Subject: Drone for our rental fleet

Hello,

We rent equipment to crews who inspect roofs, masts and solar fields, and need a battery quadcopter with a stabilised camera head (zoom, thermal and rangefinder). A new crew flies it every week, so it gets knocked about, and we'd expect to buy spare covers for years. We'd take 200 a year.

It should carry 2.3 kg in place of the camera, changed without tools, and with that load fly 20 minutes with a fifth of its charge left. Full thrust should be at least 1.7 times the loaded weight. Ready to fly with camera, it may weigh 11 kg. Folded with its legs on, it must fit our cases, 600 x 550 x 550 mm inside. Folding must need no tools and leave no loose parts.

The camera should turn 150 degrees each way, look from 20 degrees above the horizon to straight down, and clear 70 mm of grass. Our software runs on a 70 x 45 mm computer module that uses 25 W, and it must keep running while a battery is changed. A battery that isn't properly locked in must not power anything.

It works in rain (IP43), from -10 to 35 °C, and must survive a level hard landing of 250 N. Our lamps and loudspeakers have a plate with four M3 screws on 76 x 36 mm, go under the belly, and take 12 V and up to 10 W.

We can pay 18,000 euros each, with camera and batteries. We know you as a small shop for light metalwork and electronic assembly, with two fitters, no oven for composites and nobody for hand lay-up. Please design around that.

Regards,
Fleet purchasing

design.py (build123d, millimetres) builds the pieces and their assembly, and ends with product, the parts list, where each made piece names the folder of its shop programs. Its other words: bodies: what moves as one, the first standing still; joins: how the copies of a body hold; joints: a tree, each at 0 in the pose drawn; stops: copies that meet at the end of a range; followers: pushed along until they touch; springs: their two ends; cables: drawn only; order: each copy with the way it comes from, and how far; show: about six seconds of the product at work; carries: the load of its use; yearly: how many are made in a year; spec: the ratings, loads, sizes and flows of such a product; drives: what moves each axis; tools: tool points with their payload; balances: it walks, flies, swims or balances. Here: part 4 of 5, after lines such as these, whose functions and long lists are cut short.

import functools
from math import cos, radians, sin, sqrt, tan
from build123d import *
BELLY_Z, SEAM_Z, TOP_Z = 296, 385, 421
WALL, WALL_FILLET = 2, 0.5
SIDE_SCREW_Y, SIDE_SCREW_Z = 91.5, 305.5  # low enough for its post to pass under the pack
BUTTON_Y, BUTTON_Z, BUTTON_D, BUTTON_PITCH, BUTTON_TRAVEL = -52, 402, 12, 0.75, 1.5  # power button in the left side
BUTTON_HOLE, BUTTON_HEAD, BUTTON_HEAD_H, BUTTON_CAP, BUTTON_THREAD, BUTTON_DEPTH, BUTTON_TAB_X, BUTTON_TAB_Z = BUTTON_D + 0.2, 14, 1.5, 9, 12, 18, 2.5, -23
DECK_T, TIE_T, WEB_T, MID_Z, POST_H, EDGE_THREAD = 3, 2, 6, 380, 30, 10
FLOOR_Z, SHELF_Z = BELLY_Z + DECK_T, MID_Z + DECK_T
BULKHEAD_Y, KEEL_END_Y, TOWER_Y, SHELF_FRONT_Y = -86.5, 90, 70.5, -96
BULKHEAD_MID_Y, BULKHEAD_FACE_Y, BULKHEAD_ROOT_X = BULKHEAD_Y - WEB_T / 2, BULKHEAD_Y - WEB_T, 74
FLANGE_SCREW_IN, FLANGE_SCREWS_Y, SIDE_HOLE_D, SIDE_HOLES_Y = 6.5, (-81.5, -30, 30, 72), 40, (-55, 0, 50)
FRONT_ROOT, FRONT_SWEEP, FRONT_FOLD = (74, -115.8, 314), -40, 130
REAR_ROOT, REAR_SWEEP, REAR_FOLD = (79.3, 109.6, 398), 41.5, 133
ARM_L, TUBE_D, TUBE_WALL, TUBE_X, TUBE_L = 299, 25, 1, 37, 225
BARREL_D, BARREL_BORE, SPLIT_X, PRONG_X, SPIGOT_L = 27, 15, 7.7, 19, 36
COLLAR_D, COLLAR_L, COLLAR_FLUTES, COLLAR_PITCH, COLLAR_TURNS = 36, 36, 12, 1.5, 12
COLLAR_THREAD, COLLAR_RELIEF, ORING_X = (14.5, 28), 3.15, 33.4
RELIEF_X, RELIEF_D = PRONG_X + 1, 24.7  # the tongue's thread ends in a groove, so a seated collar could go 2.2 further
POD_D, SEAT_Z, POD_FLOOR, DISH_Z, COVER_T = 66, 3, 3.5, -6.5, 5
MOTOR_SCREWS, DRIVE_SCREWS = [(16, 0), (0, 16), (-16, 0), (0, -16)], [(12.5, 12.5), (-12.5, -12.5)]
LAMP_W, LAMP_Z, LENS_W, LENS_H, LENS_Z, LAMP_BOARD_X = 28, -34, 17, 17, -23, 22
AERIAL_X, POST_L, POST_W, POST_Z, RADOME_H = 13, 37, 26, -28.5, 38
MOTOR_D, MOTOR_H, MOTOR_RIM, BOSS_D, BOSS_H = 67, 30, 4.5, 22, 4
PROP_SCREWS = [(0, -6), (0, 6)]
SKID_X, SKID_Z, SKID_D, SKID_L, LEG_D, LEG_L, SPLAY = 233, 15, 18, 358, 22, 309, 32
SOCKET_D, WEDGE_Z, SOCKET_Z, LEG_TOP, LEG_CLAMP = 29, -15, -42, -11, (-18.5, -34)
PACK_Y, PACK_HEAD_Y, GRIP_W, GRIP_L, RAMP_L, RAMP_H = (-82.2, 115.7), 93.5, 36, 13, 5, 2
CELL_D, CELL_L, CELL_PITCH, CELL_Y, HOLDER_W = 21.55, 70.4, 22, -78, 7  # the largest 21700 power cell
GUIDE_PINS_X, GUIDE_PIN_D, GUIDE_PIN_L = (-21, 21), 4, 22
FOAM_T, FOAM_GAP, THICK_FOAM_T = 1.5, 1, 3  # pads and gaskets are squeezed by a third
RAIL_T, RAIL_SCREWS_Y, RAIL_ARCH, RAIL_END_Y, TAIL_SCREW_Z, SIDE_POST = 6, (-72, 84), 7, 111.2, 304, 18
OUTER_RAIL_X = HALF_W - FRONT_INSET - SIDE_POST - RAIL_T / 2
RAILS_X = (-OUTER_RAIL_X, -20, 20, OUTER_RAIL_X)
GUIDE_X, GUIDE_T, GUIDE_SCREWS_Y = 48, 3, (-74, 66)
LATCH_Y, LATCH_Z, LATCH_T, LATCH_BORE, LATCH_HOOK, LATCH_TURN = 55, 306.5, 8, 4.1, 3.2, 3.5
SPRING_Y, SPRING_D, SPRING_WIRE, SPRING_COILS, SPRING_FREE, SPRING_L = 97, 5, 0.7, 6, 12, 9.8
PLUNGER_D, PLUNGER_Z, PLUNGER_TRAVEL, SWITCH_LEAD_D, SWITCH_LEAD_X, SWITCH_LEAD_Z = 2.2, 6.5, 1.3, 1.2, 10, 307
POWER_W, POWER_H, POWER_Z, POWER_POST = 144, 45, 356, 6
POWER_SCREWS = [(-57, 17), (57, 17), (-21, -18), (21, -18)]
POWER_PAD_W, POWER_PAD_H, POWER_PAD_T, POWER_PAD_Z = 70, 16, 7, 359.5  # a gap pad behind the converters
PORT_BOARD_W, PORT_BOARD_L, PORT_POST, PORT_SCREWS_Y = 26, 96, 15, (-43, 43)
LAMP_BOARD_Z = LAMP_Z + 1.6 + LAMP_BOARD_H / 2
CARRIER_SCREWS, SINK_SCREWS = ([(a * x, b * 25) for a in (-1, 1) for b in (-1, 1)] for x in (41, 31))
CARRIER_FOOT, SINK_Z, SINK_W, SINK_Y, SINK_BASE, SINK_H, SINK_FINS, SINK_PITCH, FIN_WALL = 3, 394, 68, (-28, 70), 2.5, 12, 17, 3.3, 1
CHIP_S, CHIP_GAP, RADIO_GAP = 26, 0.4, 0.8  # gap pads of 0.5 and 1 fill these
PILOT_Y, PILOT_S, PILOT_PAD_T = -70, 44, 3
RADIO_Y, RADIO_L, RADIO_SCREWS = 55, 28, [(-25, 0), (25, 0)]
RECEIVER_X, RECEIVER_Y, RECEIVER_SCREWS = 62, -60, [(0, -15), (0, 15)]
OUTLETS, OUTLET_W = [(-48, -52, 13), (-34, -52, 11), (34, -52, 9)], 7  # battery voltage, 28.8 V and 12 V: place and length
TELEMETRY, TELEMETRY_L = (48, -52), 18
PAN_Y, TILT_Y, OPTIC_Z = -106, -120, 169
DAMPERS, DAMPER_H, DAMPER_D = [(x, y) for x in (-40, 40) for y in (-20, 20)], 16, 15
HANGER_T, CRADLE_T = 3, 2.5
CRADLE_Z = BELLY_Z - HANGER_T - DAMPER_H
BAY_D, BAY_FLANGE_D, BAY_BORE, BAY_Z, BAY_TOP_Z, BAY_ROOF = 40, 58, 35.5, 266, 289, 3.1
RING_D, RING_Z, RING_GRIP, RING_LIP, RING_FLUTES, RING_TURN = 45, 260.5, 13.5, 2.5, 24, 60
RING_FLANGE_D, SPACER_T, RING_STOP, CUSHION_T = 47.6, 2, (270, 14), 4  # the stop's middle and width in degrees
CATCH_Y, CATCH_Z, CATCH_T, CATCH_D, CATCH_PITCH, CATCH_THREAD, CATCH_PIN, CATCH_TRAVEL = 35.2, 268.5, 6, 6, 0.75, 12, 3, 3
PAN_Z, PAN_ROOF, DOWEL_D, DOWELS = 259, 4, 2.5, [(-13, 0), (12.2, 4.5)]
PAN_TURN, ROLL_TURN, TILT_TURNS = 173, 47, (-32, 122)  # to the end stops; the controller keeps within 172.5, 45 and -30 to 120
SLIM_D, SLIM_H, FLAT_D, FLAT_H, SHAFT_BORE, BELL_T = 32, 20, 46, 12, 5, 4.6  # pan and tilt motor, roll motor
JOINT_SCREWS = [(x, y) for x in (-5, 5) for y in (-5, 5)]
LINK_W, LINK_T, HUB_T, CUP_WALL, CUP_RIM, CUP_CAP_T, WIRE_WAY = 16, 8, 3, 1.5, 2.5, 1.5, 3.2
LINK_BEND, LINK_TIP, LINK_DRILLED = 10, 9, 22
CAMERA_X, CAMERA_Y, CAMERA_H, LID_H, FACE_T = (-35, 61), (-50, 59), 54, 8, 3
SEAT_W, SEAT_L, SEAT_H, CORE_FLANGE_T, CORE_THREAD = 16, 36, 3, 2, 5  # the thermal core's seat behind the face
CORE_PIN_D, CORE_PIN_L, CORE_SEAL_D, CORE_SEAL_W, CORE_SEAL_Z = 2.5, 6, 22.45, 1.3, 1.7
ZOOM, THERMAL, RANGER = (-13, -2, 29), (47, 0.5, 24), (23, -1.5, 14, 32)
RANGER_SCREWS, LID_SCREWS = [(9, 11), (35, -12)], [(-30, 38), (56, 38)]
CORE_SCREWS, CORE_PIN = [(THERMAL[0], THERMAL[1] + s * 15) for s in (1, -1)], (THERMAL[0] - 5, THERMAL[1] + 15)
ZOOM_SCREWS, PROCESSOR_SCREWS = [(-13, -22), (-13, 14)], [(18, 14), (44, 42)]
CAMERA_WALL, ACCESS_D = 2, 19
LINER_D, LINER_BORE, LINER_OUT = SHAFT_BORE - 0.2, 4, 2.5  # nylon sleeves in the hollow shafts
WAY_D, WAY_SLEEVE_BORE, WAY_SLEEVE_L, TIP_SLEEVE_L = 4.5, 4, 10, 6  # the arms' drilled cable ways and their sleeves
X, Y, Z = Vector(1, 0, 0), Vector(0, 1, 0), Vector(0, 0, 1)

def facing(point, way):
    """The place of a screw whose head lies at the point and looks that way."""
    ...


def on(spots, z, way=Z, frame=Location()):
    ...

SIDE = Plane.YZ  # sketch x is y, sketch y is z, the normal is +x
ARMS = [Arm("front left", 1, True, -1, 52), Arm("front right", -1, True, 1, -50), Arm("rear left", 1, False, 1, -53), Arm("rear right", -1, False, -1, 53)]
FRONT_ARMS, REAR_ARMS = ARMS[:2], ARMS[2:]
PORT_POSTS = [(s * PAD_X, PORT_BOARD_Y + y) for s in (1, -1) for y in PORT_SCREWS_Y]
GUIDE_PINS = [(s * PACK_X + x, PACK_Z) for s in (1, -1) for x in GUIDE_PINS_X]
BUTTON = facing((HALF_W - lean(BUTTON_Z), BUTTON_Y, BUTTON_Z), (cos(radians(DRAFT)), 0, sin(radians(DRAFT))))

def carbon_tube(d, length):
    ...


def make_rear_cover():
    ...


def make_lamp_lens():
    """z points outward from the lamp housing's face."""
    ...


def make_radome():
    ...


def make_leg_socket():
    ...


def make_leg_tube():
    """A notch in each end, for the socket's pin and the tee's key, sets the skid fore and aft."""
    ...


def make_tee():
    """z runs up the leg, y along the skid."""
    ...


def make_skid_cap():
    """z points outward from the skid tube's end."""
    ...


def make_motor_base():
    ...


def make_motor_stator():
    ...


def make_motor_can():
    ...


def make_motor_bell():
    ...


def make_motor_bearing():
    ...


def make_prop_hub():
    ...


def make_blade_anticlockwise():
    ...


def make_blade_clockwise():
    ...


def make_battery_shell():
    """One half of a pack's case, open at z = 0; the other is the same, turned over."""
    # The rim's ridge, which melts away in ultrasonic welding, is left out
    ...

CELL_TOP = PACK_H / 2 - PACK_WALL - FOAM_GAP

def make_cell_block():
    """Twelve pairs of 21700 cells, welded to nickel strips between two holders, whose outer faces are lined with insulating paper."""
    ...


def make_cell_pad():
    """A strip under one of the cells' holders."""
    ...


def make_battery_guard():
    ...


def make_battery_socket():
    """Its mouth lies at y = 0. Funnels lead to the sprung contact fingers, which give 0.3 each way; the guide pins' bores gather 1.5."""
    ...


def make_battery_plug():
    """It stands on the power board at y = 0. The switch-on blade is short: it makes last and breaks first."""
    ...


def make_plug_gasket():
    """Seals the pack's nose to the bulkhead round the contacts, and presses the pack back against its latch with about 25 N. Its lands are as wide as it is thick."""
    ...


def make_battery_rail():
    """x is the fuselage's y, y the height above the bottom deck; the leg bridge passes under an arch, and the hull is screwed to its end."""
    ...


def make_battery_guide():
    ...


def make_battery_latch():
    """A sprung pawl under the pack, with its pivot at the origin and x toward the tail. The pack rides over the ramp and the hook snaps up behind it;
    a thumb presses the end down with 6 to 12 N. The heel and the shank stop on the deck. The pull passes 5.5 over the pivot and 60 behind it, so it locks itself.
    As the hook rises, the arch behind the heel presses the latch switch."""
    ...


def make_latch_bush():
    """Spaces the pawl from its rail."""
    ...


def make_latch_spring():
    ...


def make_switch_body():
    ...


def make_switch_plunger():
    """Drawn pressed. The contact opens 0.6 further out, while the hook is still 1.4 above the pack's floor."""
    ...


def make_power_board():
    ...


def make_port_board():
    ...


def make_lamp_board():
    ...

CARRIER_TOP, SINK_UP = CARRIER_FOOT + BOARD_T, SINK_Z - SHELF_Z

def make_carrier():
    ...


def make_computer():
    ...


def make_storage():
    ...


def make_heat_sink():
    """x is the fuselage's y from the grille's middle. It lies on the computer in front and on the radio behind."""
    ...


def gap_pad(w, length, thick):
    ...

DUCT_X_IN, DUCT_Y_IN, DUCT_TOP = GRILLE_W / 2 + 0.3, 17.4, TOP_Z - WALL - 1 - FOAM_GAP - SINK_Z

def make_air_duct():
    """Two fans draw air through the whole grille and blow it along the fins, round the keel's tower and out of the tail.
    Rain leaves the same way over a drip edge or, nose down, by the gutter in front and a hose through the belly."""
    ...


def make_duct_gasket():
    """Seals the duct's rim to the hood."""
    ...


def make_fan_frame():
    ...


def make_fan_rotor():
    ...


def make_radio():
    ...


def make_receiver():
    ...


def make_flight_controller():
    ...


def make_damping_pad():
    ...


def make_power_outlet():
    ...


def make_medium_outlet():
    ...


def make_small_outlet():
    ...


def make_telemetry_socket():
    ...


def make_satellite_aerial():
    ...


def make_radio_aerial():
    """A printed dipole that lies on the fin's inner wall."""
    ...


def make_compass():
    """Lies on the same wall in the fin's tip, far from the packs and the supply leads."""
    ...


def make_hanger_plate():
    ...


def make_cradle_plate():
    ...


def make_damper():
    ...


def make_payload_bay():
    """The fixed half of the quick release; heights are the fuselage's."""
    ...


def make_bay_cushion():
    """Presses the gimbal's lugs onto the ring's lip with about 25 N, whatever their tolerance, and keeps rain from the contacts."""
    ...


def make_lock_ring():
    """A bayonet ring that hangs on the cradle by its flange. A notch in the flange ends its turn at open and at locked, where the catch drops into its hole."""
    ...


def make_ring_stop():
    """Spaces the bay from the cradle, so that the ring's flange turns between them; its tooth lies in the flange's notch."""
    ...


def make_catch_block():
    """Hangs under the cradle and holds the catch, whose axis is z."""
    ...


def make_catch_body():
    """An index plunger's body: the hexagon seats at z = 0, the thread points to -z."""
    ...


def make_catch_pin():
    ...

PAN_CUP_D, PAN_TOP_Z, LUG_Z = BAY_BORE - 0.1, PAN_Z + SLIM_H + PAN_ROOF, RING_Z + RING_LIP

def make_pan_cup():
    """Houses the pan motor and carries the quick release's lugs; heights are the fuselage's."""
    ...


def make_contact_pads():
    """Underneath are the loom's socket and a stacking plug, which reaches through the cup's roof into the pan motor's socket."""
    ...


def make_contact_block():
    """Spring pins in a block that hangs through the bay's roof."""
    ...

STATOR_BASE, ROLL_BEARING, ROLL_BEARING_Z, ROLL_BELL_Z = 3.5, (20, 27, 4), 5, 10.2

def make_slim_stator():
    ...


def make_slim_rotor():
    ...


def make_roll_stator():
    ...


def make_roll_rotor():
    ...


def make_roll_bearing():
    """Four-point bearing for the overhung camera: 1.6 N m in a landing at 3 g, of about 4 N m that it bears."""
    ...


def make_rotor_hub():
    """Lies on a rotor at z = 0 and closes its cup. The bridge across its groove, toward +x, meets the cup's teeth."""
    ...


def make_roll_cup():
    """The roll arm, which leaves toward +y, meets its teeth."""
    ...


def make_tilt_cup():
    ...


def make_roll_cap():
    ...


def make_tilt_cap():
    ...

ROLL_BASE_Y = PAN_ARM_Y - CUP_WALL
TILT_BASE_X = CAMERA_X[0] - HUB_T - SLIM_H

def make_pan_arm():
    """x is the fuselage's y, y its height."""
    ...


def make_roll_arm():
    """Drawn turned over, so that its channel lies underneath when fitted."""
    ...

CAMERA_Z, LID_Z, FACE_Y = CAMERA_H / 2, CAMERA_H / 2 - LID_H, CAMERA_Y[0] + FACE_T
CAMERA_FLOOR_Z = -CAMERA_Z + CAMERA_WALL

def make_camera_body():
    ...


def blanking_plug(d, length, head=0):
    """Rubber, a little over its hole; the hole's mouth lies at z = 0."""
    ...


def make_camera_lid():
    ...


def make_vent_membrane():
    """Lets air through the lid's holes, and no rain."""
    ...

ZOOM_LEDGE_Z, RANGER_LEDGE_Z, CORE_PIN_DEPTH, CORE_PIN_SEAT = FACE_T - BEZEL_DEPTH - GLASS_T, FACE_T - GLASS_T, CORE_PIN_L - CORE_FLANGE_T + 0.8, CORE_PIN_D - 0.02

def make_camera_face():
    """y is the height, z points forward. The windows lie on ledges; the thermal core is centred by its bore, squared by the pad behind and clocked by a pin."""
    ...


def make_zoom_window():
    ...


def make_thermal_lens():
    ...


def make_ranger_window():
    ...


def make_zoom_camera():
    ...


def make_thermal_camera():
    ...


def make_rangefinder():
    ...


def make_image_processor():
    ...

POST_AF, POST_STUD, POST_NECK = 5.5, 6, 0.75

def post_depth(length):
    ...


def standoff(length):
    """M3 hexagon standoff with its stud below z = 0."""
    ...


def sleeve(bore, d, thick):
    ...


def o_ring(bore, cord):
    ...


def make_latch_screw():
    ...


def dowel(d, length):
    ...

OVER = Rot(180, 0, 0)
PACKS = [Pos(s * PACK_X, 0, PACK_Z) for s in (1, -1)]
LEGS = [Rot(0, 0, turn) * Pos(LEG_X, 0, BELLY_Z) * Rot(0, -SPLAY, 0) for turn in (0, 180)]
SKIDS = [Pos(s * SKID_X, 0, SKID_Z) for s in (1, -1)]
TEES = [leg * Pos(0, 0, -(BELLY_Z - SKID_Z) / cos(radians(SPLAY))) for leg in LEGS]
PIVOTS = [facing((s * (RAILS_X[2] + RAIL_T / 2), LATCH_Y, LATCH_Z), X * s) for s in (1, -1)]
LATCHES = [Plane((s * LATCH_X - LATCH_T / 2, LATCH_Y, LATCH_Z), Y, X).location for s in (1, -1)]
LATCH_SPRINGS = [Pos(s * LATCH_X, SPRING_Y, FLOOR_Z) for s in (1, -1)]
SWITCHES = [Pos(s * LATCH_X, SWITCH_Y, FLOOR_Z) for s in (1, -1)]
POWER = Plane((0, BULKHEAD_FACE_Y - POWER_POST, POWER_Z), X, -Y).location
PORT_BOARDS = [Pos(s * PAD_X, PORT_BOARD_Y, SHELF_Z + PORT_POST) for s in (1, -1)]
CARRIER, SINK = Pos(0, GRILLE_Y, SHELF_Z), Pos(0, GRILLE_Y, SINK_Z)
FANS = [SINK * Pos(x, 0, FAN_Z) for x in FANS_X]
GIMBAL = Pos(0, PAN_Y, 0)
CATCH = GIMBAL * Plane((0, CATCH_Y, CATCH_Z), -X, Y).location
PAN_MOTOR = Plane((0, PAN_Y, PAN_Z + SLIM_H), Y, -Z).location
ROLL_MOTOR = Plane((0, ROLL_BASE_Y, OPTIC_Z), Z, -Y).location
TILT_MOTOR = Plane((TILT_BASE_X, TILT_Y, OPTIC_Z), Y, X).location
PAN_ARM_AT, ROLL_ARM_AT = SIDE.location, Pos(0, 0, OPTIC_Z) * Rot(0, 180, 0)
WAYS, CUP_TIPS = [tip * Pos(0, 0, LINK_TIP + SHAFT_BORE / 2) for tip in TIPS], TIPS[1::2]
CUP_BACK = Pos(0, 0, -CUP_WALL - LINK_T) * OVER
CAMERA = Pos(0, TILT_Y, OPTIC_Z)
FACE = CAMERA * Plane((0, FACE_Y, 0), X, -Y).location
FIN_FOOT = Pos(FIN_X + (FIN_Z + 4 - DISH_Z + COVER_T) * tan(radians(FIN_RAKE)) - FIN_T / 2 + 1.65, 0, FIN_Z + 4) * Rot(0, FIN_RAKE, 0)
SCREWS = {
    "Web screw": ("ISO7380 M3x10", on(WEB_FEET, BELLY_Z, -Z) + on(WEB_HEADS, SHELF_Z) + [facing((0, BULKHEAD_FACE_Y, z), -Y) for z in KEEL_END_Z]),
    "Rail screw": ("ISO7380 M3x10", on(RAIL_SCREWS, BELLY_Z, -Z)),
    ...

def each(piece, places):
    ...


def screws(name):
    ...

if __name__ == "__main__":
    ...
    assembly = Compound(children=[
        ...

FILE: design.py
        *each(make_rear_cover(), [a.pod for a in REAR_ARMS]),  # Rear cover
        *each(make_lamp_board(), [a.pod * Pos(LAMP_BOARD_X, 0, LAMP_BOARD_Z) * SIDE.location for a in FRONT_ARMS]),  # Lamp board
        *each(make_lamp_lens(), [a.pod * Pos(POD_D / 2 - 1, 0, LENS_Z) * SIDE.location for a in FRONT_ARMS]),  # Lamp lens
        *each(make_radio_aerial(), [a.pod * FIN_FOOT for a in FRONT_ARMS]),  # Radio aerial
        *each(make_compass(), [a.pod * FIN_FOOT for a in FRONT_ARMS]),  # Compass
        *each(make_satellite_aerial(), [a.pod * Pos(AERIAL_X, 0, POST_Z - 2) * OVER for a in REAR_ARMS]),  # Satellite aerial
        *each(make_radome(), [a.pod * Pos(AERIAL_X, 0, POST_Z) * OVER for a in REAR_ARMS]),  # Radome
        *each(make_motor_base(), [a.motor for a in ARMS]),  # Motor base
        *each(make_motor_stator(), [a.motor for a in ARMS]),  # Motor stator
        *each(make_motor_bearing(), [a.motor * Pos(0, 0, z) for a in ARMS for z in (1, MOTOR_H - 11)]),  # Motor bearing
        *each(make_motor_can(), [a.rotor for a in ARMS]),  # Motor can
        *each(make_motor_bell(), [a.rotor for a in ARMS]),  # Motor bell
        *each(make_prop_hub(), [a.hub for a in ARMS]),  # Propeller hub
        *each(make_blade_anticlockwise(), [b for a in ARMS if a.spin > 0 for b in a.blades]),  # Blade anticlockwise
        *each(make_blade_clockwise(), [b for a in ARMS if a.spin < 0 for b in a.blades]),  # Blade clockwise
        *each(make_leg_socket(), LEGS),  # Leg socket
        *each(make_leg_tube(), [leg * Pos(0, 0, LEG_TOP - LEG_L) for leg in LEGS]),  # Leg tube
        *each(make_tee(), TEES),  # Tee
        *each(carbon_tube(SKID_D, SKID_L), [skid * facing((0, -SKID_L / 2, 0), Y) for skid in SKIDS]),  # Skid tube
        *each(make_skid_cap(), [skid * facing((0, s * SKID_L / 2, 0), Y * s) for skid in SKIDS for s in (-1, 1)]),  # Skid cap
        *each(make_battery_shell(), [pack * Rot(0, turn, 0) for pack in PACKS for turn in (0, 180)]),  # Battery shell
        *each(make_cell_block(), PACKS),  # Cell block
        *each(make_cell_pad(), [pack * Rot(0, turn, 0) * Pos(s * (CELL_L - HOLDER_W) / 2, 0, -CELL_TOP - FOAM_GAP) for pack in PACKS for turn in (0, 180) for s in (1, -1)]),  # Cell pad
        *each(make_battery_guard(), PACKS),  # Battery guard
        *each(make_battery_socket(), [pack * Pos(0, PACK_Y[0]) for pack in PACKS]),  # Battery socket
        *each(make_battery_plug(), [pack * Pos(0, POWER.position.Y) for pack in PACKS]),  # Battery plug
        *each(make_battery_rail(), [Plane((x - RAIL_T / 2, 0, FLOOR_Z), Y, X).location for x in RAILS_X]),  # Battery rail
        *each(standoff(SIDE_POST), [facing((s * (OUTER_RAIL_X + RAIL_T / 2), SIDE_SCREW_Y, SIDE_SCREW_Z), X * s) for s in (1, -1)]),  # Side post
        *each(make_battery_guide(), [Pos(s * GUIDE_X, 0, MID_Z - GUIDE_T) for s in (1, -1)]),  # Battery guide
        *each(dowel(GUIDE_PIN_D, GUIDE_PIN_L), [facing((x, BULKHEAD_FACE_Y, z), Y) for x, z in GUIDE_PINS]),  # Guide pin
        *each(make_plug_gasket(), [pack * Plane((0, BULKHEAD_Y, 0), X, Y).location for pack in PACKS]),  # Plug gasket
        *each(make_latch_bush(), PIVOTS),  # Latch bush
        *each(make_battery_latch(), LATCHES),  # Battery latch
        *each(make_latch_spring(), LATCH_SPRINGS),  # Latch spring
        *each(make_latch_screw(), PIVOTS),  # Latch screw
        *each(make_switch_body(), SWITCHES),  # Switch body
        *each(make_switch_plunger(), SWITCHES),  # Switch plunger
        POWER * make_power_board(),  # Power board-1
        *each(standoff(POWER_POST), on(POWER_SCREWS, -POWER_POST, Z, POWER)),  # Power post
        Plane((0, BULKHEAD_FACE_Y, POWER_PAD_Z), X, Y).location * gap_pad(POWER_PAD_W, POWER_PAD_H, POWER_PAD_T),  # Power pad-1
        *each(make_port_board(), PORT_BOARDS),  # Port board
        *each(standoff(PORT_POST), on(PORT_POSTS, SHELF_Z)),  # Port post
        CARRIER * make_carrier(),  # Carrier-1
        CARRIER * make_computer(),  # Computer-1
        CARRIER * make_storage(),  # Storage-1
        SINK * Rot(0, 0, 90) * make_heat_sink(),  # Heat sink-1
        SINK * gap_pad(CHIP_S, CHIP_S, CHIP_GAP + 0.1),  # Computer pad-1
        Pos(0, RADIO_Y, SINK_Z) * gap_pad(40, 15, RADIO_GAP + 0.2),  # Radio pad-1
        SINK * make_air_duct(),  # Air duct-1
        SINK * Pos(0, 0, DUCT_TOP) * make_duct_gasket(),  # Duct gasket-1
        *each(make_fan_frame(), FANS),  # Fan frame
        *each(make_fan_rotor(), FANS),  # Fan rotor
        Pos(0, PILOT_Y, SHELF_Z) * make_damping_pad(),  # Damping pad-1
        Pos(0, PILOT_Y, SHELF_Z + PILOT_PAD_T) * make_flight_controller(),  # Flight controller-1
        Pos(0, RADIO_Y, SHELF_Z) * make_radio(),  # Radio-1
        *each(make_receiver(), [Pos(s * RECEIVER_X, RECEIVER_Y, SHELF_Z) for s in (1, -1)]),  # Receiver
        Pos(*OUTLETS[0][:2], FLOOR_Z) * make_power_outlet(),  # Power outlet-1
        Pos(*OUTLETS[1][:2], FLOOR_Z) * make_medium_outlet(),  # Medium outlet-1
        Pos(*OUTLETS[2][:2], FLOOR_Z) * make_small_outlet(),  # Small outlet-1
        Pos(*TELEMETRY, FLOOR_Z) * make_telemetry_socket(),  # Telemetry socket-1
        GIMBAL * Pos(0, 0, BELLY_Z - HANGER_T) * make_hanger_plate(),  # Hanger plate-1
        *each(make_damper(), on(DAMPERS, CRADLE_Z, Z, GIMBAL)),  # Damper
        GIMBAL * Pos(0, 0, CRADLE_Z - CRADLE_T) * make_cradle_plate(),  # Cradle plate-1
        GIMBAL * make_payload_bay(),  # Payload bay-1
        GIMBAL * Pos(0, 0, BAY_TOP_Z) * make_contact_block(),  # Contact block-1
        GIMBAL * Pos(0, 0, BAY_TOP_Z - BAY_ROOF - CUSHION_T) * make_bay_cushion(),  # Bay cushion-1
        GIMBAL * Pos(0, 0, CRADLE_Z) * make_ring_stop(),  # Ring stop-1
        CATCH * Pos(0, 0, -CATCH_T) * make_catch_block(),  # Catch block-1
        CATCH * make_catch_body(),  # Catch body-1
        CATCH * make_catch_pin(),  # Catch pin-1
        GIMBAL * Pos(0, 0, RING_Z) * make_lock_ring(),  # Lock ring-1
        GIMBAL * make_pan_cup(),  # Pan cup-1
        GIMBAL * Pos(0, 0, PAN_TOP_Z) * make_contact_pads(),  # Contact pads-1
        *each(dowel(DOWEL_D, 8), on(DOWELS, PAN_TOP_Z - PAN_ROOF + 0.2, Z, GIMBAL)),  # Dowel
        *each(make_slim_stator(), [PAN_MOTOR, TILT_MOTOR]),  # Gimbal stator
        *each(make_slim_rotor(), [PAN_MOTOR, TILT_MOTOR]),  # Gimbal rotor
        *each(make_rotor_hub(), [motor * Pos(0, 0, SLIM_H) for motor in (PAN_MOTOR, TILT_MOTOR)]),  # Rotor hub
        *each(sleeve(LINER_BORE, LINER_D, SLIM_H + HUB_T + 2 * LINER_OUT), [motor * Pos(0, 0, -LINER_OUT) for motor in (PAN_MOTOR, TILT_MOTOR)]),  # Shaft sleeve
        ROLL_MOTOR * Pos(0, 0, -LINER_OUT) * sleeve(LINER_BORE, LINER_D, FLAT_H + 2 * LINER_OUT),  # Roll sleeve-1
        *each(sleeve(WAY_SLEEVE_BORE, WAY_D - 0.1, WAY_SLEEVE_L), WAYS),  # Way sleeve
        *each(sleeve(WAY_SLEEVE_BORE, WAY_D - 0.1, TIP_SLEEVE_L), CUP_TIPS),  # Tip sleeve
        *each(blanking_plug(SHAFT_BORE, 1.5), [PAN_MOTOR * Pos(0, 0, SLIM_H + HUB_T + LINK_T), ROLL_MOTOR * Pos(0, 0, FLAT_H + LINK_T)]),  # Way plug
        PAN_ARM_AT * make_pan_arm(),  # Pan arm-1
        ROLL_MOTOR * make_roll_cup(),  # Roll cup-1
        ROLL_MOTOR * CUP_BACK * make_roll_cap(),  # Roll cap-1
        ROLL_MOTOR * make_roll_stator(),  # Roll stator-1
        ROLL_MOTOR * make_roll_rotor(),  # Roll rotor-1
        ROLL_MOTOR * Pos(0, 0, ROLL_BEARING_Z) * make_roll_bearing(),  # Roll bearing-1
        ROLL_ARM_AT * make_roll_arm(),  # Roll arm-1
        TILT_MOTOR * make_tilt_cup(),  # Tilt cup-1
        TILT_MOTOR * CUP_BACK * make_tilt_cap(),  # Tilt cap-1
        CAMERA * make_camera_body(),  # Camera body-1
        CAMERA * facing((CAMERA_X[1], 0, 0), X) * blanking_plug(ACCESS_D, CAMERA_WALL, ACCESS_D + 3),  # Access plug-1
        CAMERA * make_camera_lid(),  # Camera lid-1
        CAMERA * Pos(0, 0, CAMERA_Z - CAMERA_WALL) * make_vent_membrane(),  # Vent membrane-1
        FACE * make_camera_face(),  # Camera face-1
        FACE * Pos(*ZOOM[:2], ZOOM_LEDGE_Z) * make_zoom_window(),  # Zoom window-1
        FACE * Pos(*THERMAL[:2], FACE_T - 1.2) * make_thermal_lens(),  # Thermal lens-1
        FACE * make_ranger_window(),  # Ranger window-1
        CAMERA * make_zoom_camera(),  # Zoom camera-1
        CAMERA * make_thermal_camera(),  # Thermal camera-1
        FACE * Pos(*THERMAL[:2], CORE_SEAL_Z) * o_ring(THERMAL[2] - 2, 1),  # Core seal-1
        FACE * Pos(*CORE_PIN, -SEAT_H - CORE_FLANGE_T) * dowel(CORE_PIN_D, CORE_PIN_L),  # Core pin-1
        CAMERA * make_rangefinder(),  # Rangefinder-1
        CAMERA * make_image_processor(),  # Image processor-1
        *screws("Web screw"),  # Web screw
        *screws("Rail screw"),  # Rail screw
        *screws("Flange screw"),  # Flange screw
        *screws("Switch screw"),  # Switch screw
        *screws("Tail screw"),  # Tail screw
        *screws("Side screw"),  # Side screw
        *screws("Root screw"),  # Root screw
        *screws("Bulkhead screw"),  # Bulkhead screw
        *screws("Socket screw"),  # Socket screw
        *screws("Guide screw"),  # Guide screw
        *screws("Tie screw"),  # Tie screw
        *screws("Board screw"),  # Board screw
        *screws("Carrier screw"),  # Carrier screw
        *screws("Sink screw"),  # Sink screw
        *screws("Module screw"),  # Module screw
        *screws("Shell screw"),  # Shell screw
        *screws("Hood screw"),  # Hood screw
        *screws("Leg screw"),  # Leg screw
        *screws("Clamp screw"),  # Clamp screw
        *screws("Motor screw"),  # Motor screw
        *screws("Drive screw"),  # Drive screw
        *screws("Cover screw"),  # Cover screw
        *screws("Propeller screw"),  # Propeller screw
        *screws("Hanger screw"),  # Hanger screw
        *screws("Damper screw"),  # Damper screw
        *screws("Bay screw"),  # Bay screw
        *screws("Catch screw"),  # Catch screw
        *screws("Pan stator screw"),  # Pan stator screw
        *screws("Pan rotor screw"),  # Pan rotor screw
        *screws("Cup screw"),  # Cup screw
        *screws("Roll rotor screw"),  # Roll rotor screw
        *screws("Tilt rotor screw"),  # Tilt rotor screw
        *screws("Face screw"),  # Face screw
        *screws("Ranger screw"),  # Ranger screw
        *screws("Core screw"),  # Core screw
        *screws("Lid screw"),  # Lid screw
        *screws("Floor screw"),  # Floor screw
    ])


# ---------------------------------------------------------------- product

def made(folder, material, finish, **more):
    return {"folder": folder, "material": material, "finish": finish, **more}


def bought(name, material, finish, grams, threads=()):
    return {"bought": name, "material": material, "finish": finish, "grams": grams, **({"threads": list(threads)} if threads else {})}


PITCH = {2: 0.4, 2.5: 0.45, 3: 0.5, 4: 0.7}


def thread(d, start, end, male=False, pitch=None):
    return {"male": male, "d": d, "pitch": pitch or PITCH[d], "from": list(start), "to": list(end)}


def tapped(spots, d, z0, z1):
    return [thread(d, (x, y, z0), (x, y, z1)) for x, y in spots]


def post(length):
    return bought(f"male-female hexagon standoff M3 x {length} + 6, 5.5 across flats, brass", "brass", "brass", round(0.22 * length + 0.1, 1),
                  [thread(3, (0, 0, -POST_NECK), (0, 0, -POST_STUD), True), thread(3, (0, 0, length), (0, 0, length - post_depth(length)))])


ALLOY, BLACK, GREY, GRAPHITE, CARBON = "aluminium 6061-T6", "#19191b anodised", "#4b4b4d plastic", "#3d3d40 anodised", "#232325 plastic"
NYLON = "#1c1c1e plastic"
MOTOR = "brushless outrunner motor 6014, 170 KV, for 12 cells, 30 A, leads with bullet plugs"
PROPELLER = "folding propeller 533 mm, cambered blades of carbon-filled nylon, friction pivots"
SLIM_MOTOR = "brushless gimbal motor 32 x 20, 18 W at peak, hollow shaft, two bearings, absolute encoder and driver for 28.8 V"
FLAT_MOTOR = "brushless gimbal motor 46 x 12, 18 W at peak, hollow shaft, four-point bearing 20 x 27 x 4, absolute encoder and driver for 28.8 V"
FAN_NAME = "fan 30 x 30 x 10 with brushless motor, IP55, 12 V 0.8 W, 7 m3/h"
BUTTON_NAME = "panel push button 12 mm, latching, flush, 2 A"
CATCH_NAME = "index plunger M6x0.75, pin 3, travel 3, stainless, 4 to 10 N, no rest position"
THERMAL_CORE = "thermal camera core 640 x 512 with germanium lens and mounting flange, 5 V 1 W"
SWITCH_NAME = "sealed miniature plunger switch with foot and leads, IP67, normally open, gold contacts, 0.1 A"
COMPUTER = "GPU computer on its carrier with 500 GB drive, 1024 cores, 16 GB, 19 V 25 W, with 12 V fan outputs"
PIECES = {
    "Hull": made("hull", "ASA", GREY),
    "Nose cover": made("nose_cover", "ASA", GREY),
    "Hood": made("hood", "ASA", GREY),
    "Light band": made("light_band", "resin", "white plastic"),
    "Grille": made("grille", "aluminium 5052-H32", "#303032 anodised"),
    "Port cover": made("port_cover", "silicone", "#39393b rubber"),
    "Bottom deck": made("bottom_deck", ALLOY, BLACK),
    "Mid deck": made("mid_deck", ALLOY, BLACK),
    "Front tie": made("front_tie", ALLOY, BLACK),
    "Rear tie": made("rear_tie", ALLOY, BLACK),
    "Leg bridge": made("leg_bridge", ALLOY, BLACK),
    "Keel": made("keel", ALLOY, BLACK),
    "Bulkhead": made("bulkhead", ALLOY, BLACK),
    "Side web": made("side_web", "aluminium 5052-H32", BLACK),
    "Rear web": made("rear_web", ALLOY, BLACK),
    "Root seal": made("root_seal", "foam", "black foam"),
    "Front root": made("front_root", ALLOY, BLACK),
    "Rear root": made("rear_root", ALLOY, BLACK),
    "Tongue": made("tongue", ALLOY, BLACK, threads=[thread(BARREL_D, (TUBE_X, 0, 0), (RELIEF_X + COLLAR_RELIEF, 0, 0), True, COLLAR_PITCH)]),
    "Collar": made("collar", ALLOY, BLACK, threads=[thread(BARREL_D, (0, 0, COLLAR_THREAD[0]), (0, 0, COLLAR_THREAD[1]), False, COLLAR_PITCH)]),
    "Hinge pin": made("hinge_pin", "alloy steel 42CrMo4", "nickel"),
    "Motor mount": made("motor_mount", ALLOY, BLACK),
    "Mount cap": made("mount_cap", ALLOY, BLACK),
    "Front cover": made("front_cover", "PA12", NYLON),
    "Rear cover": made("rear_cover", "PA12", NYLON),
    "Radome": made("radome", "ASA", NYLON),
    "Lamp lens": made("lamp_lens", "resin", "#f01e28 plastic"),
    "Leg socket": made("leg_socket", ALLOY, BLACK),
    "Tee": made("tee", "PA12", NYLON),
    "Skid cap": made("skid_cap", "rubber EPDM", "black rubber"),
    "Battery shell": made("battery_shell", "PC-ABS V0", GREY),
    "Cell pad": made("cell_pad", "foam", "black foam"),
    "Battery rail": made("battery_rail", ALLOY, BLACK),
    "Battery guide": made("battery_guide", "acetal (POM)", "black plastic"),
    "Latch bush": made("latch_bush", ALLOY, BLACK),
    "Battery latch": made("battery_latch", ALLOY, "red anodised"),
    "Latch spring": made("latch_spring", "stainless steel 304", "stainless steel"),
    "Plug gasket": made("plug_gasket", "foam", "black foam"),
    "Root bung": made("root_bung", "foam", "black foam"),
    "Power board": made("power_board", "FR4", "green"),
    "Port board": made("port_board", "FR4", "green"),
    "Lamp board": made("lamp_board", "FR4", "green"),
    "Heat sink": made("heat_sink", "aluminium 6063-T6", BLACK),
    "Air duct": made("air_duct", "PA12", NYLON),
    "Duct gasket": made("duct_gasket", "foam", "black foam"),
    "Damping pad": made("damping_pad", "foam", "black foam"),
    "Hanger plate": made("hanger_plate", ALLOY, BLACK),
    "Cradle plate": made("cradle_plate", ALLOY, BLACK),
    "Payload bay": made("payload_bay", ALLOY, GRAPHITE),
    "Lock ring": made("lock_ring", ALLOY, GRAPHITE),
    "Ring stop": made("ring_stop", ALLOY, BLACK),
    "Catch block": made("catch_block", ALLOY, BLACK),
    "Bay cushion": made("bay_cushion", "foam", "black foam"),
    "Pan cup": made("pan_cup", ALLOY, GRAPHITE),
    "Rotor hub": made("rotor_hub", ALLOY, GRAPHITE),
    "Pan arm": made("pan_arm", ALLOY, GRAPHITE),
    "Roll arm": made("roll_arm", ALLOY, GRAPHITE),
    "Roll cup": made("roll_cup", ALLOY, GRAPHITE),
    "Tilt cup": made("tilt_cup", ALLOY, GRAPHITE),
    "Roll cap": made("roll_cap", ALLOY, GRAPHITE),
    "Tilt cap": made("tilt_cap", ALLOY, GRAPHITE),
    "Camera body": made("camera_body", ALLOY, GRAPHITE),
    "Camera lid": made("camera_lid", ALLOY, GRAPHITE),
    "Camera face": made("camera_face", ALLOY, GRAPHITE),
    "Arm tube": bought("carbon fibre tube 25 x 23 x 225, with two jig-drilled holes", "carbon fibre", CARBON, 26),
    "Leg tube": bought("carbon fibre tube 22 x 20 x 309, notched at both ends", "carbon fibre", CARBON, 32),
    "Skid tube": bought("carbon fibre tube 18 x 16 x 358", "carbon fibre", CARBON, 30),
    "Motor base": bought(MOTOR, "aluminium 7075", "aluminium", 34, tapped(MOTOR_SCREWS, 4, 0, MOTOR_RIM)),
    "Motor stator": bought(MOTOR, "copper on silicon steel", "copper", 130),
    "Motor bearing": bought(MOTOR, "bearing steel", "steel", 4),
    "Motor can": bought(MOTOR, "steel and neodymium magnets", "#151515 paint", 62),
    "Motor bell": bought(MOTOR, "aluminium and steel", "aluminium", 40, tapped(PROP_SCREWS, 3, MOTOR_H + BOSS_H, MOTOR_H + BOSS_H - 7)),
    "Motor drive": bought("field-oriented motor drive, lacquered, 100 V 40 A, CAN in and out, bullet sockets, with 5 V for lamp and compass", "FR4 on aluminium", "#1d3a2a plastic", 24),
    "Propeller hub": bought(PROPELLER, "aluminium", BLACK, 14),
    "Blade anticlockwise": bought(PROPELLER, "carbon-filled nylon", "#454547 plastic", 27),
    "Blade clockwise": bought(PROPELLER, "carbon-filled nylon", "#454547 plastic", 27),
    "Satellite aerial": bought("helical multiband GNSS aerial 28 x 31", "FR4", "#c8a23c plastic", 10),
    "Radio aerial": bought("printed dipole aerial 2.4 GHz, 50 x 20", "FR4", "#1d3a2a plastic", 2.3),
    "Compass": bought("three-axis compass module 18 x 12 with CAN, lacquered, 5 V 0.1 W", "FR4", "#1d3a2a plastic", 1),
    "Cell block": bought("lithium-ion cell block 12S2P 21700, 43.2 V 9 Ah, with thermistors", "lithium-ion cells", "#2f6fb5 plastic", 1740),
    "Battery guard": bought("battery protection and balancing board 12S 60 A with fuse, two-way MOSFET main switch, switch-on input with 2 s off delay, precharge, SMBus gauge and thermistor input", "FR4", "#1d3a2a plastic", 30),
    "Battery socket": bought("seven-blade blind-mate battery socket 60 V 70 A, with two guide bores", "PA6-GF30 and plated copper", "black plastic", 14),
    "Battery plug": bought("seven-blade blind-mate battery plug 60 V 70 A", "PA6-GF30 and plated copper", "black plastic", 9),
    "Carrier": bought(COMPUTER, "FR4", "#1d3a2a plastic", 48, tapped(SINK_SCREWS, 2.5, SINK_UP, CARRIER_TOP)),
    "Computer": bought(COMPUTER, "FR4 and silicon", "#202428 plastic", 28),
    "Storage": bought(COMPUTER, "FR4", "#202428 plastic", 4),
    "Fan frame": bought(FAN_NAME, "pbt, glass-filled", "black plastic", 5.2),
    "Fan rotor": bought(FAN_NAME, "pbt, glass-filled, on a steel ring magnet", "dark grey plastic", 3.6),
    "Flight controller": bought("flight controller with inertial sensors, barometer, CAN, armed output and current-limited 5 V ports, 12 V 2.5 W", "aluminium and FR4", "#d9701e anodised", 55),
    "Radio": bought("2.4 GHz two-aerial radio with Ethernet and a serial control output, 12 V 8 W", "FR4 and aluminium", "aluminium", 36),
    "Receiver": bought("RTK satellite receiver, 5 V 0.6 W", "FR4", "#1d3a2a plastic", 9),
    "Power outlet": bought("two-pole panel socket 7 x 13, pitch 5, key A, 60 V 15 A", "PA6 and plated brass", "yellow plastic", 2),
    "Medium outlet": bought("two-pole panel socket 7 x 11, pitch 4, key B, 60 V 7 A", "PA6 and plated brass", "blue plastic", 1.6),
    "Small outlet": bought("two-pole panel socket 7 x 9, pitch 3, key C, 30 V 5 A", "PA6 and plated brass", "black plastic", 1.3),
    "Button body": bought(BUTTON_NAME, "stainless steel 304", "stainless steel", 5, [thread(BUTTON_D, (0, 0, 0), (0, 0, -BUTTON_THREAD), True, BUTTON_PITCH)]),
    "Button cap": bought(BUTTON_NAME, "stainless steel 304", "stainless steel", 0.8),
    "Button nut": bought(BUTTON_NAME, "nickel brass", "nickel", 1.1, [thread(BUTTON_D, (0, 0, -WALL), (0, 0, -WALL - 3), False, BUTTON_PITCH)]),
    "Catch body": bought(CATCH_NAME, "stainless steel 303", "stainless steel", 2.8, [thread(CATCH_D, (0, 0, -1), (0, 0, -CATCH_THREAD), True, CATCH_PITCH)]),
    "Catch pin": bought(CATCH_NAME, "steel pin with a pa6 knob", "black plastic", 2),
    "Computer pad": bought("thermal gap pad 26 x 26 x 0.5, 6 W/mK", "silicone", "grey rubber", 1),
    "Radio pad": bought("thermal gap pad 40 x 15 x 1, 6 W/mK", "silicone", "grey rubber", 1.8),
    "Power pad": bought("soft thermal gap pad 70 x 16 x 7, 6 W/mK", "silicone", "grey rubber", 24),
    "Switch body": bought(SWITCH_NAME, "pbt, glass-filled", "black plastic", 0.6),
    "Switch plunger": bought(SWITCH_NAME, "acetal", "grey plastic", 0.03),

    "Belly grommet": bought("rubber bellows grommet for a 14 mm hole, with two ways for 2 mm leads", "rubber EPDM", "black rubber", 1),
    "Lead grommet": bought("single-wire seal 4 x 6 for a 1.2 mm lead", "silicone", "black rubber", 0.08),
    "Way plug": bought("rubber blanking plug for a 5 mm hole", "rubber", "black rubber", 0.04),
    "Belly spacer": bought("round aluminium spacer 7 x 3.4 x 2 for M3", "aluminium", BLACK, 0.16),
    "Access plug": bought("rubber blanking plug for a 19 mm hole", "rubber", "black rubber", 1),
    "Hinge bush": bought("flanged plain bush 4 x 5.5 x 6, flange 9.5, plastic", "filled pa6 with solid lubricant", "dark grey plastic", 0.15),
    "Telemetry socket": bought("ten-pin panel socket, 1.25 mm pitch", "PA6 and plated brass", "white plastic", 2),
    "Damper": bought("silicone ball damper 15 x 16, M3 stud and tapped hole", "silicone on steel", "black rubber", 3,
                     [thread(3, (0, 0, DAMPER_H), (0, 0, DAMPER_H + HANGER_T - 0.2), True), thread(3, (0, 0, 0), (0, 0, 5))]),
    "Contact block": bought("ten-way spring pin connector, 50 V 3 A a pin", "PBT and plated brass", "black plastic", 3),
    "Contact pads": bought("ten-way contact plate, 50 V 3 A a pad, with loom socket and stacking plug", "FR4", "gold", 1),
    "Gimbal stator": bought(SLIM_MOTOR, "copper on silicon steel", "copper", 32, tapped(JOINT_SCREWS, 2, 0, 4)),
    "Gimbal rotor": bought(SLIM_MOTOR, "aluminium, steel and magnets", BLACK, 22, tapped(JOINT_SCREWS, 2, SLIM_H, SLIM_H - BELL_T)),
    "Roll stator": bought(FLAT_MOTOR, "copper on silicon steel", "copper", 35, tapped(JOINT_SCREWS, 2, 0, STATOR_BASE)),
    "Roll bearing": bought(FLAT_MOTOR, "bearing steel", "steel", 6),
    "Roll rotor": bought(FLAT_MOTOR, "aluminium, steel and magnets", BLACK, 28, tapped(JOINT_SCREWS, 2, FLAT_H, FLAT_H - BELL_T)),
    "Zoom camera": bought("4K zoom camera block, 12 V 3 W", "plastic and glass", "#16323a plastic", 125, tapped(ZOOM_SCREWS, 2.5, CAMERA_FLOOR_Z, CAMERA_FLOOR_Z + 5)),
    "Thermal camera": bought(THERMAL_CORE, "aluminium", "aluminium", 32),
    "Thermal lens": bought(THERMAL_CORE, "germanium", "#7fb4bd plastic", 2),
    "Rangefinder": bought("laser rangefinder module, 5 V 1 W", "aluminium and glass", "black plastic", 24, [thread(2, (x, FACE_Y, z), (x, FACE_Y + 4, z)) for x, z in RANGER_SCREWS]),
    "Image processor": bought("gimbal controller and video processor with inertial sensor, 28.8 V 6 W, with 12 V and 5 V outputs", "FR4 and aluminium", "#1d3a2a plastic", 34, tapped(PROCESSOR_SCREWS, 2.5, CAMERA_FLOOR_Z, CAMERA_FLOOR_Z + 5)),
    "Zoom window": bought("coated glass window 29 x 1.5", "glass", "clear", 2.5),
    "Ranger window": bought("infrared filter glass 32 x 14 x 1.5", "glass", "#c9c0cb plastic", 1.5),
    "Light strip": bought("addressable LED strip 100 x 4, eight RGB LEDs, 5 V 1.5 W", "polyimide and copper", "white plastic", 1),
    "Vent membrane": bought("self-adhesive water-repellent polyester vent mesh 29 x 42", "polyester", "black plastic", 0.2),
    "Duct sleeve": bought("nylon sleeve 8.8 x 8 x 10", "PA6", "white plastic", 0.1),
    "Phase seal": bought("multiple sealing insert 10 x 3.5, with three ways for 2.8 mm leads", "silicone", "black rubber", 0.25),
    "Shaft sleeve": bought("nylon sleeve 4.8 x 4 x 28", "PA6", "white plastic", 0.2),
    "Roll sleeve": bought("nylon sleeve 4.8 x 4 x 17", "PA6", "white plastic", 0.1),
    "Way sleeve": bought("polyimide tube 4.4 x 4 x 10", "polyimide", "#b8742a plastic", 0.04),
    "Tip sleeve": bought("polyimide tube 4.4 x 4 x 6", "polyimide", "#b8742a plastic", 0.02),
    "Post": post(POST_H),
    "Port post": post(PORT_POST),
    "Power post": post(POWER_POST),
    "Side post": post(SIDE_POST),
    "Pin clip": {"bought": "DIN6799 3.2", "flexible": True},
    "Collar seal": {"bought": "ORING 25x1.5"},
    "Hardpoint seal": {"bought": "ORING 3x0.8"},
    "Key pin": {"bought": "ISO2338 2.5x6", "finish": "blackened steel"},
    "Core seal": {"bought": "ORING 22x1"},
    "Core pin": {"bought": "ISO2338 2.5x6"},
    "Clinch nut": {"bought": "CLINCH M3"},
    "Flange washer": {"bought": "ISO7089 M3"},
    "Guide pin": {"bought": "ISO2338 4x22"},
    "Dowel": {"bought": "ISO2338 2.5x8"},
    "Latch screw": bought("shoulder screw 4 x 10, M3, 12.9", "alloy steel 12.9", "blackened steel", 2.1, [thread(3, (0, 0, -1.5), (0, 0, -7), True)]),
    **{name: {"bought": size, "finish": "blackened steel"} for name, (size, _) in SCREWS.items()},
}


def run(name, first, last):
    return [f"{name}-{k}" for k in range(first, last + 1)]


def share(name, k, count=1):
    """The copies that belong to the kth arm, leg or pack, counted from 0."""
    return run(name, k * count + 1, (k + 1) * count)


def every(name):
    return run(name, 1, len(SCREWS[name][1]))


def put(copies, way=None, travel=30):
    return {"put": [copies] if isinstance(copies, str) else copies, **({"from": list(way), "travel": travel} if way else {})}


def drive_in(name, first=1, last=None):
    """Steps for a set of screws, one for each way that they come from."""
    steps = {}
    for k in range(first, (last or len(SCREWS[name][1])) + 1):
        way = Plane(SCREWS[name][1][k - 1]).z_dir
        steps.setdefault(tuple(round(v, 5) + 0 for v in way), []).append(f"{name}-{k}")
    return [put(copies, way, 17) for way, copies in steps.items()]


def group(name, steps, way, travel):
    return [{"group": name, "steps": steps}, put("@" + name, way, travel)]


BODIES, JOINS, JOINTS, STOPS, DRIVES, SPRINGS, FOLLOWERS = {"frame": []}, [], [], [], [], [], []
ARM_STEPS, PROP_STEPS, SOCKET_STEPS, LEG_STEPS, LATCH_STEPS, PACK_STEPS, WEB_STEPS = [], [], [], [], [], [], []
UNSCREWED = 360 * 8.5  # the collar is clear of the root's prong by 1.4
FLIGHT_TURNS, FRONT_STOW, REAR_STOW = 8, 36, 12  # stowed blades point so far outside their arm
FREED, REAR_FOLDED, FRONT_FOLDED, STOWED = {}, {}, {}, {}

for k, arm in enumerate(ARMS):
    n, end, up, out = k + 1, k % 2 + 1, arm.motor_axis, arm.out
    side = arm.fold_axis.cross(out)
    root, cover = (f"Front root-{end}", f"Front cover-{end}") if arm.front else (f"Rear root-{end}", f"Rear cover-{end}")
    blades = share("Blade anticlockwise" if arm.spin > 0 else "Blade clockwise", k // 2, 2)
    fittings = [f"{name}-{end}" for name in (("Compass", "Radio aerial", "Lamp board", "Lamp lens") if arm.front else ("Satellite aerial", "Radome"))]
    fixed, turning = [f"Motor base-{n}", f"Motor stator-{n}", *share("Motor bearing", k, 2)], [f"Motor bell-{n}", f"Motor can-{n}"]
    bushes, keys = share("Hinge bush", k, 2), share("Key pin", k, 2)
    limb, collar, rotor = f"{arm.name} arm", f"{arm.name} collar", f"{arm.name} rotor"
    BODIES[limb] = [f"{name}-{n}" for name in ("Tongue", "Arm tube", "Motor mount", "Mount cap", "Duct sleeve", "Phase seal", "Motor drive")] + [cover, *fittings, *fixed, *bushes, *keys] + [
        *share("Clamp screw", k, 4), *share("Motor screw", k, 4), *share("Drive screw", k, 2), *share("Cover screw", k, 4)]
    BODIES[collar] = [f"Collar-{n}", f"Collar seal-{n}"]
    BODIES[rotor] = [*turning, f"Propeller hub-{n}", *share("Propeller screw", k, 2)]
    JOINS += [[f"Tongue-{n}", f"Arm tube-{n}", "glue"], [f"Motor mount-{n}", f"Arm tube-{n}", "clamp"], [f"Mount cap-{n}", f"Arm tube-{n}", "clamp"], *[[f, cover, "glue"] for f in fittings],
              [f"Duct sleeve-{n}", f"Motor mount-{n}", "glue"], [f"Phase seal-{n}", f"Motor mount-{n}", "press"],
              *[[c, f"Tongue-{n}", "press"] for c in (*bushes, keys[0])], [keys[1], f"Motor mount-{n}", "press"], [f"Root bung-{n}", root, "glue"]]
    fold, stow = (FRONT_FOLD, radians(FRONT_STOW)) if arm.front else (REAR_FOLD, radians(REAR_STOW))
    park = round(Z.cross(Plane(arm.rotor).x_dir).get_signed_angle(-out * cos(stow) - side * sin(stow), up))
    freed = {collar: UNSCREWED, rotor: park, f"{arm.name} blade 1": 90, f"{arm.name} blade 2": -90}
    STOWED[rotor] = park + arm.spin * up.Z * 360 * FLIGHT_TURNS
    FREED.update(freed, **{rotor: STOWED[rotor] + (arm.side * (180 - FRONT_STOW) if arm.front else 0)})  # the front blades point outward until they have passed the rear pods
    (FRONT_FOLDED if arm.front else REAR_FOLDED)[f"{arm.name} fold"] = fold
    JOINTS += [  # the collar holds the arm open; folded, the arm only rests, and the case keeps it there
        {"name": f"{arm.name} fold", "type": "hinge", "on": "frame", "moves": limb, "at": list(arm.pin), "axis": list(arm.fold_axis), "range": [0, fold],
         "after": freed, "holds_by": [f"Collar-{n}", root]},
        {"name": collar, "type": "screw", "on": limb, "moves": collar, "at": list(arm.origin), "axis": list(out), "pitch": COLLAR_PITCH, "range": [0, 360 * COLLAR_TURNS], "comes_out": True,
         "holds_by": [f"Collar seal-{n}", f"Arm tube-{n}"]},
        {"name": rotor, "type": "hinge", "on": limb, "moves": rotor, "at": list(arm.motor.position), "axis": list(up)}]
    for i, copy in enumerate(blades):
        BODIES[f"{arm.name} blade {i + 1}"] = [copy]
        JOINTS.append({"name": f"{arm.name} blade {i + 1}", "type": "hinge", "on": rotor, "moves": f"{arm.name} blade {i + 1}", "at": list(arm.blades[i].position), "axis": [0, 0, 1],
                       "range": [-90, 90], "holds_by": [f"Propeller hub-{n}", copy]})
    STOPS.append({"joint": f"{arm.name} fold", "at": 0, "between": [f"Tongue-{n}", root]})
    DRIVES.append({"joint": rotor, "by": [f"Motor stator-{n}", f"Motor can-{n}"], "rated": 1.0, "peak": 1.68, "speed": 44000})
    dress = [*[put(f, Plane(arm.pod * FIN_FOOT).z_dir, 100) for f in fittings[:2]], put(fittings[2], up), put(fittings[3], out)] if arm.front else [put(fittings[0], -up), put(fittings[1], -up, 50)]
    ARM_STEPS += [put(f"Root bung-{n}", out, 35)] + group(limb, [
        put(f"Tongue-{n}"), put(bushes[0], Z, 15), put(bushes[1], -Z, 15), put(f"Arm tube-{n}", out, 50), put(keys[0], -up, 10),
        *group(collar, [put(f"Collar-{n}"), put(f"Collar seal-{n}", out, 10)], out, TUBE_L + COLLAR_L),
        *group(f"{arm.name} mount", [put(f"Motor mount-{n}"), put(keys[1], -up, 10)], -up, 30), put(f"Mount cap-{n}", up), *drive_in("Clamp screw", 4 * k + 1, 4 * n), put(f"Duct sleeve-{n}", out, 12), put(f"Phase seal-{n}", up, 10),
        put(fixed + turning, up), *drive_in("Motor screw", 4 * k + 1, 4 * n), put(f"Motor drive-{n}", -up), *drive_in("Drive screw", 2 * k + 1, 2 * n),
        *group(f"{arm.name} cover", [put(cover), *dress], -up, 30), *drive_in("Cover screw", 4 * k + 1, 4 * n)], out, 40)
    ARM_STEPS += [put(f"Hinge pin-{n}", Z, 35), put(f"Pin clip-{n}", out, 6)]
    PROP_STEPS += [put([f"Propeller hub-{n}", *blades], up, 15), *drive_in("Propeller screw", 2 * k + 1, 2 * n)]

for k, hand in enumerate(("left", "right")):
    n, down = k + 1, -Plane(LEGS[k]).z_dir
    caps, shells, pads = share("Skid cap", k, 2), share("Battery shell", k, 2), share("Cell pad", k, 4)
    JOINS += [[f"Leg socket-{n}", f"Leg tube-{n}", "clamp"], [f"Tee-{n}", f"Leg tube-{n}", "glue"], [f"Tee-{n}", f"Skid tube-{n}", "glue"], *[[c, f"Skid tube-{n}", "press"] for c in caps]]
    key = f"Key pin-{2 * len(ARMS) + n}"
    JOINS.append([key, f"Leg socket-{n}", "press"])
    SOCKET_STEPS += group(f"{hand} socket", [put(f"Leg socket-{n}"), put(key, Plane(LEGS[k]).x_dir, 10)], -Z, 30)
    LEG_STEPS += group(f"{hand} leg", [put(f"Tee-{n}"), put(f"Skid tube-{n}", Y, 220), put(caps[0], -Y), put(caps[1], Y), put(f"Leg tube-{n}", -down, 40)], down, 45)
    pack, latch = f"{hand} battery", f"{hand} latch"
    BODIES[pack] = [*shells, *pads, f"Cell block-{n}", f"Battery guard-{n}", f"Battery socket-{n}"]
    switch = f"{hand} latch switch"
    BODIES[latch], BODIES[switch] = [f"Battery latch-{n}"], [f"Switch plunger-{n}"]
    JOINS += [[*shells, "weld"], *[[p, shells[i // 2], "glue"] for i, p in enumerate(pads)], *[[p, f"Cell block-{n}", "glue"] for p in pads[:2]], [f"Battery guard-{n}", f"Cell block-{n}", "solder"],
              [f"Battery socket-{n}", shells[0], "glue"], [f"Battery plug-{n}", "Power board-1", "solder"]]
    JOINS += [[f"Plug gasket-{n}", "Bulkhead-1", "glue"], *[[c, "Bulkhead-1", "press"] for c in share("Guide pin", k, 2)]]
    JOINTS += [{"name": latch, "type": "hinge", "on": "frame", "moves": latch, "at": list(LATCHES[k].position), "axis": [-1, 0, 0], "range": [0, LATCH_TURN]},
               {"name": pack, "type": "slide", "on": "frame", "moves": pack, "at": list(PACKS[k].position), "axis": [0, 1, 0], "range": [0, 205], "comes_out": True, "after": {latch: LATCH_TURN},
                "holds_by": [f"Battery latch-{n}", shells[0]]},
               {"name": switch, "type": "slide", "on": "frame", "moves": switch, "at": list(SWITCHES[k].position), "axis": [0, 0, 1], "range": [0, PLUNGER_TRAVEL]}]
    FOLLOWERS.append({"joint": switch, "between": [f"Switch plunger-{n}", f"Battery latch-{n}"], "toward": 1})
    web, count = f"Side web-{n}", len(FLANGE_SCREWS_Y)
    lower, upper = share("Clinch nut", k, count), share("Clinch nut", k + 2, count)
    JOINS += [[nut, web, "press"] for nut in lower + upper] + [[f"Root seal-{n}", f"Rear root-{n}", "glue"]]
    WEB_STEPS += group(f"{hand} web", [put(web), put(lower, Z, 10), put(upper, -Z, 10)], Z, 30)
    STOPS.append({"joint": latch, "at": 0, "between": [f"Battery latch-{n}", "Bottom deck-1"]})
    SPRINGS.append({"copy": f"Latch spring-{n}", "from": ["frame", list(LATCH_SPRINGS[k].position)], "to": [latch, list(LATCH_SPRINGS[k].position + Z * SPRING_L)]})
    across_rail = Plane(PIVOTS[k]).z_dir
    LATCH_STEPS += group(f"{hand} rail", [put(f"Battery rail-{3 - k}"), put(f"Latch bush-{n}", across_rail), put(f"Battery latch-{n}", across_rail), put(f"Latch screw-{n}", across_rail),
                                          put(f"Latch spring-{n}", -Z, 12)], Z, 30)
    PACK_STEPS += group(pack, [put(shells[0]), put(pads[:2], Z, 40), *group(f"{hand} cells", [put(f"Cell block-{n}"), put(f"Battery guard-{n}", Y), put(f"Battery socket-{n}", -Y)], Z, 40),
                               put(pads[2:], Z), put(shells[1], Z, 40)], Y, 220)

FAN_JOINTS, BELLY_SOCKETS = ("fan", "second fan"), ["Power outlet-1", "Medium outlet-1", "Small outlet-1", "Telemetry socket-1"]
BODIES.update({
    "fan": ["Fan rotor-1"],
    "second fan": ["Fan rotor-2"],
    "power button": ["Button cap-1"],
    "payload catch": ["Catch pin-1"],
    "lock ring": ["Lock ring-1"],
    "gimbal head": ["Pan cup-1", "Contact pads-1", *run("Dowel", 1, 2), "Gimbal stator-1", *every("Pan stator screw")],
    "pan yoke": ["Gimbal rotor-1", "Shaft sleeve-1", "Rotor hub-1", "Pan arm-1", *share("Way sleeve", 0, 2), "Tip sleeve-1", "Roll cup-1", "Way plug-1", "Roll cap-1", "Roll stator-1", "Roll bearing-1", *every("Pan rotor screw"), *share("Cup screw", 0, 4)],
    "roll yoke": ["Roll rotor-1", "Roll sleeve-1", "Roll arm-1", *share("Way sleeve", 1, 2), "Tip sleeve-2", "Way plug-2", "Tilt cup-1", "Tilt cap-1", "Gimbal stator-2", *every("Roll rotor screw"), *share("Cup screw", 1, 4)],
    "camera": ["Gimbal rotor-2", "Shaft sleeve-2", "Rotor hub-2", "Camera body-1", "Access plug-1", "Camera lid-1", "Vent membrane-1", "Camera face-1", "Zoom window-1", "Thermal lens-1", "Ranger window-1", "Zoom camera-1", "Thermal camera-1",
               "Core seal-1", "Core pin-1", "Rangefinder-1", "Image processor-1", *[c for name in ("Tilt rotor", "Face", "Ranger", "Core", "Lid", "Floor") for c in every(name + " screw")]]})
JOINTS += [
    # The ring's lip carries the head by its lugs; once the ring is opened, the hand takes the gimbal's weight
    {"name": "gimbal release", "type": "slide", "on": "frame", "moves": "gimbal head", "at": [0, PAN_Y, BAY_Z], "axis": [0, 0, -1], "range": [0, 30], "comes_out": True,
     "after": {"payload catch": CATCH_TRAVEL, "payload lock": RING_TURN}, "holds_by": ["Lock ring-1", "Pan cup-1"]},
    {"name": "pan", "type": "hinge", "on": "gimbal head", "moves": "pan yoke", "at": [0, PAN_Y, PAN_Z], "axis": [0, 0, 1], "range": [-PAN_TURN, PAN_TURN]},
    {"name": "roll", "type": "hinge", "on": "pan yoke", "moves": "roll yoke", "at": [0, ROLL_BASE_Y - FLAT_H, OPTIC_Z], "axis": [0, -1, 0], "range": [-ROLL_TURN, ROLL_TURN]},
    {"name": "tilt", "type": "hinge", "on": "roll yoke", "moves": "camera", "at": [TILT_BASE_X + SLIM_H, TILT_Y, OPTIC_Z], "axis": [1, 0, 0], "range": list(TILT_TURNS)},
    {"name": "payload lock", "type": "hinge", "on": "frame", "moves": "lock ring", "at": [0, PAN_Y, RING_Z], "axis": [0, 0, -1], "range": [0, RING_TURN],
     "after": {"payload catch": CATCH_TRAVEL}, "holds_by": ["Catch pin-1", "Lock ring-1"]},
    {"name": "payload catch", "type": "slide", "on": "frame", "moves": "payload catch", "at": list(CATCH.position), "axis": [0, 1, 0], "range": [0, CATCH_TRAVEL],
     "holds_by": ["Catch body-1", "Catch pin-1"]},
    {"name": "power button", "type": "slide", "on": "frame", "moves": "power button", "at": list(BUTTON.position), "axis": list(-Plane(BUTTON).z_dir), "range": [0, BUTTON_TRAVEL],
     "holds_by": ["Button body-1", "Button cap-1"]},
    *[{"name": name, "type": "hinge", "on": "frame", "moves": name, "at": list(fan.position), "axis": [0, 0, 1]} for name, fan in zip(FAN_JOINTS, FANS)]]
STOPS += [{"joint": joint, "at": turn, "between": pair} for joint, turns, pair in (
    ("payload lock", (0, RING_TURN), ["Lock ring-1", "Ring stop-1"]), ("pan", (-PAN_TURN, PAN_TURN), ["Rotor hub-1", "Pan cup-1"]),
    ("roll", (-ROLL_TURN, ROLL_TURN), ["Roll arm-1", "Roll cup-1"]), ("tilt", TILT_TURNS, ["Rotor hub-2", "Tilt cup-1"])) for turn in turns]
DRIVES += [*[{"joint": name, "by": [f"Fan frame-{n}", f"Fan rotor-{n}"], "rated": 0.0005, "peak": 0.001, "speed": 51000} for n, name in enumerate(FAN_JOINTS, 1)],
           {"joint": "pan", "by": ["Gimbal stator-1", "Gimbal rotor-1"], "rated": 0.07, "peak": 0.14, "speed": 180},
           {"joint": "roll", "by": ["Roll stator-1", "Roll rotor-1"], "rated": 0.1, "peak": 0.2, "speed": 180},
           {"joint": "tilt", "by": ["Gimbal stator-2", "Gimbal rotor-2"], "rated": 0.07, "peak": 0.14, "speed": 180}]
# The dampers are drawn rigid, though the cradle floats on them; the fans, the cups' caps and the contact pads sit on silicone or tape that peels off
JOINS += [*[[c, "Hood-1", "glue"] for c in ("Light band-1", "Grille-1", *run("Hardpoint seal", 1, 4))], ["Light strip-1", "Light band-1", "glue"], *[[c, "Hood-1", "press"] for c in run("Port cover", 1, 4)],
          *[[c, "Air duct-1", "glue"] for c in (*run("Fan frame", 1, 2), "Duct gasket-1", "Heat sink-1")], *[[c, "Heat sink-1", "glue"] for c in ("Computer pad-1", "Radio pad-1")],
          ["Way plug-1", "Pan arm-1", "press"], ["Way plug-2", "Roll arm-1", "press"], ["Access plug-1", "Camera body-1", "press"], ["Belly grommet-1", "Bottom deck-1", "press"], *[[c, "Bottom deck-1", "glue"] for c in run("Belly spacer", 1, 4)],
          *[[c, "Bulkhead-1", "press"] for c in run("Lead grommet", 1, 2)], ["Power pad-1", "Bulkhead-1", "glue"], ["Core pin-1", "Camera face-1", "press"], ["Bay cushion-1", "Payload bay-1", "glue"], ["Vent membrane-1", "Camera lid-1", "glue"],
          *[[f"Shaft sleeve-{n}", f"Gimbal rotor-{n}", "glue"] for n in (1, 2)], ["Roll sleeve-1", "Roll rotor-1", "glue"],
          *[[c, arm, "glue"] for k, arm in enumerate(("Pan arm-1", "Roll arm-1")) for c in share("Way sleeve", k, 2) + share("Tip sleeve", k)],
          ["Damping pad-1", "Mid deck-1", "glue"], ["Damping pad-1", "Flight controller-1", "glue"], *[[c, "Bottom deck-1", "glue"] for c in BELLY_SOCKETS],
          ["Contact block-1", "Payload bay-1", "glue"], ["Contact pads-1", "Pan cup-1", "glue"], *[[c, "Pan cup-1", "press"] for c in run("Dowel", 1, 2)],
          ["Thermal lens-1", "Thermal camera-1", "glue"], ["Roll cap-1", "Roll cup-1", "glue"], ["Tilt cap-1", "Tilt cup-1", "glue"], *[[c, "Camera face-1", "glue"] for c in ("Zoom window-1", "Ranger window-1")]]

WAY_STEPS = [put(f"Way sleeve-{k + 1}", -Plane(way).z_dir, LINK_DRILLED + 3) for k, way in enumerate(WAYS)]
TIP_STEPS = [put(f"Tip sleeve-{k + 1}", -Plane(tip).z_dir, 10) for k, tip in enumerate(CUP_TIPS)]
ORDER = [
    put("Bottom deck-1"), put(run("Belly spacer", 1, 4), -Z, 10), put([*BELLY_SOCKETS, "Belly grommet-1", "Leg bridge-1"], Z), *SOCKET_STEPS, *drive_in("Socket screw"),
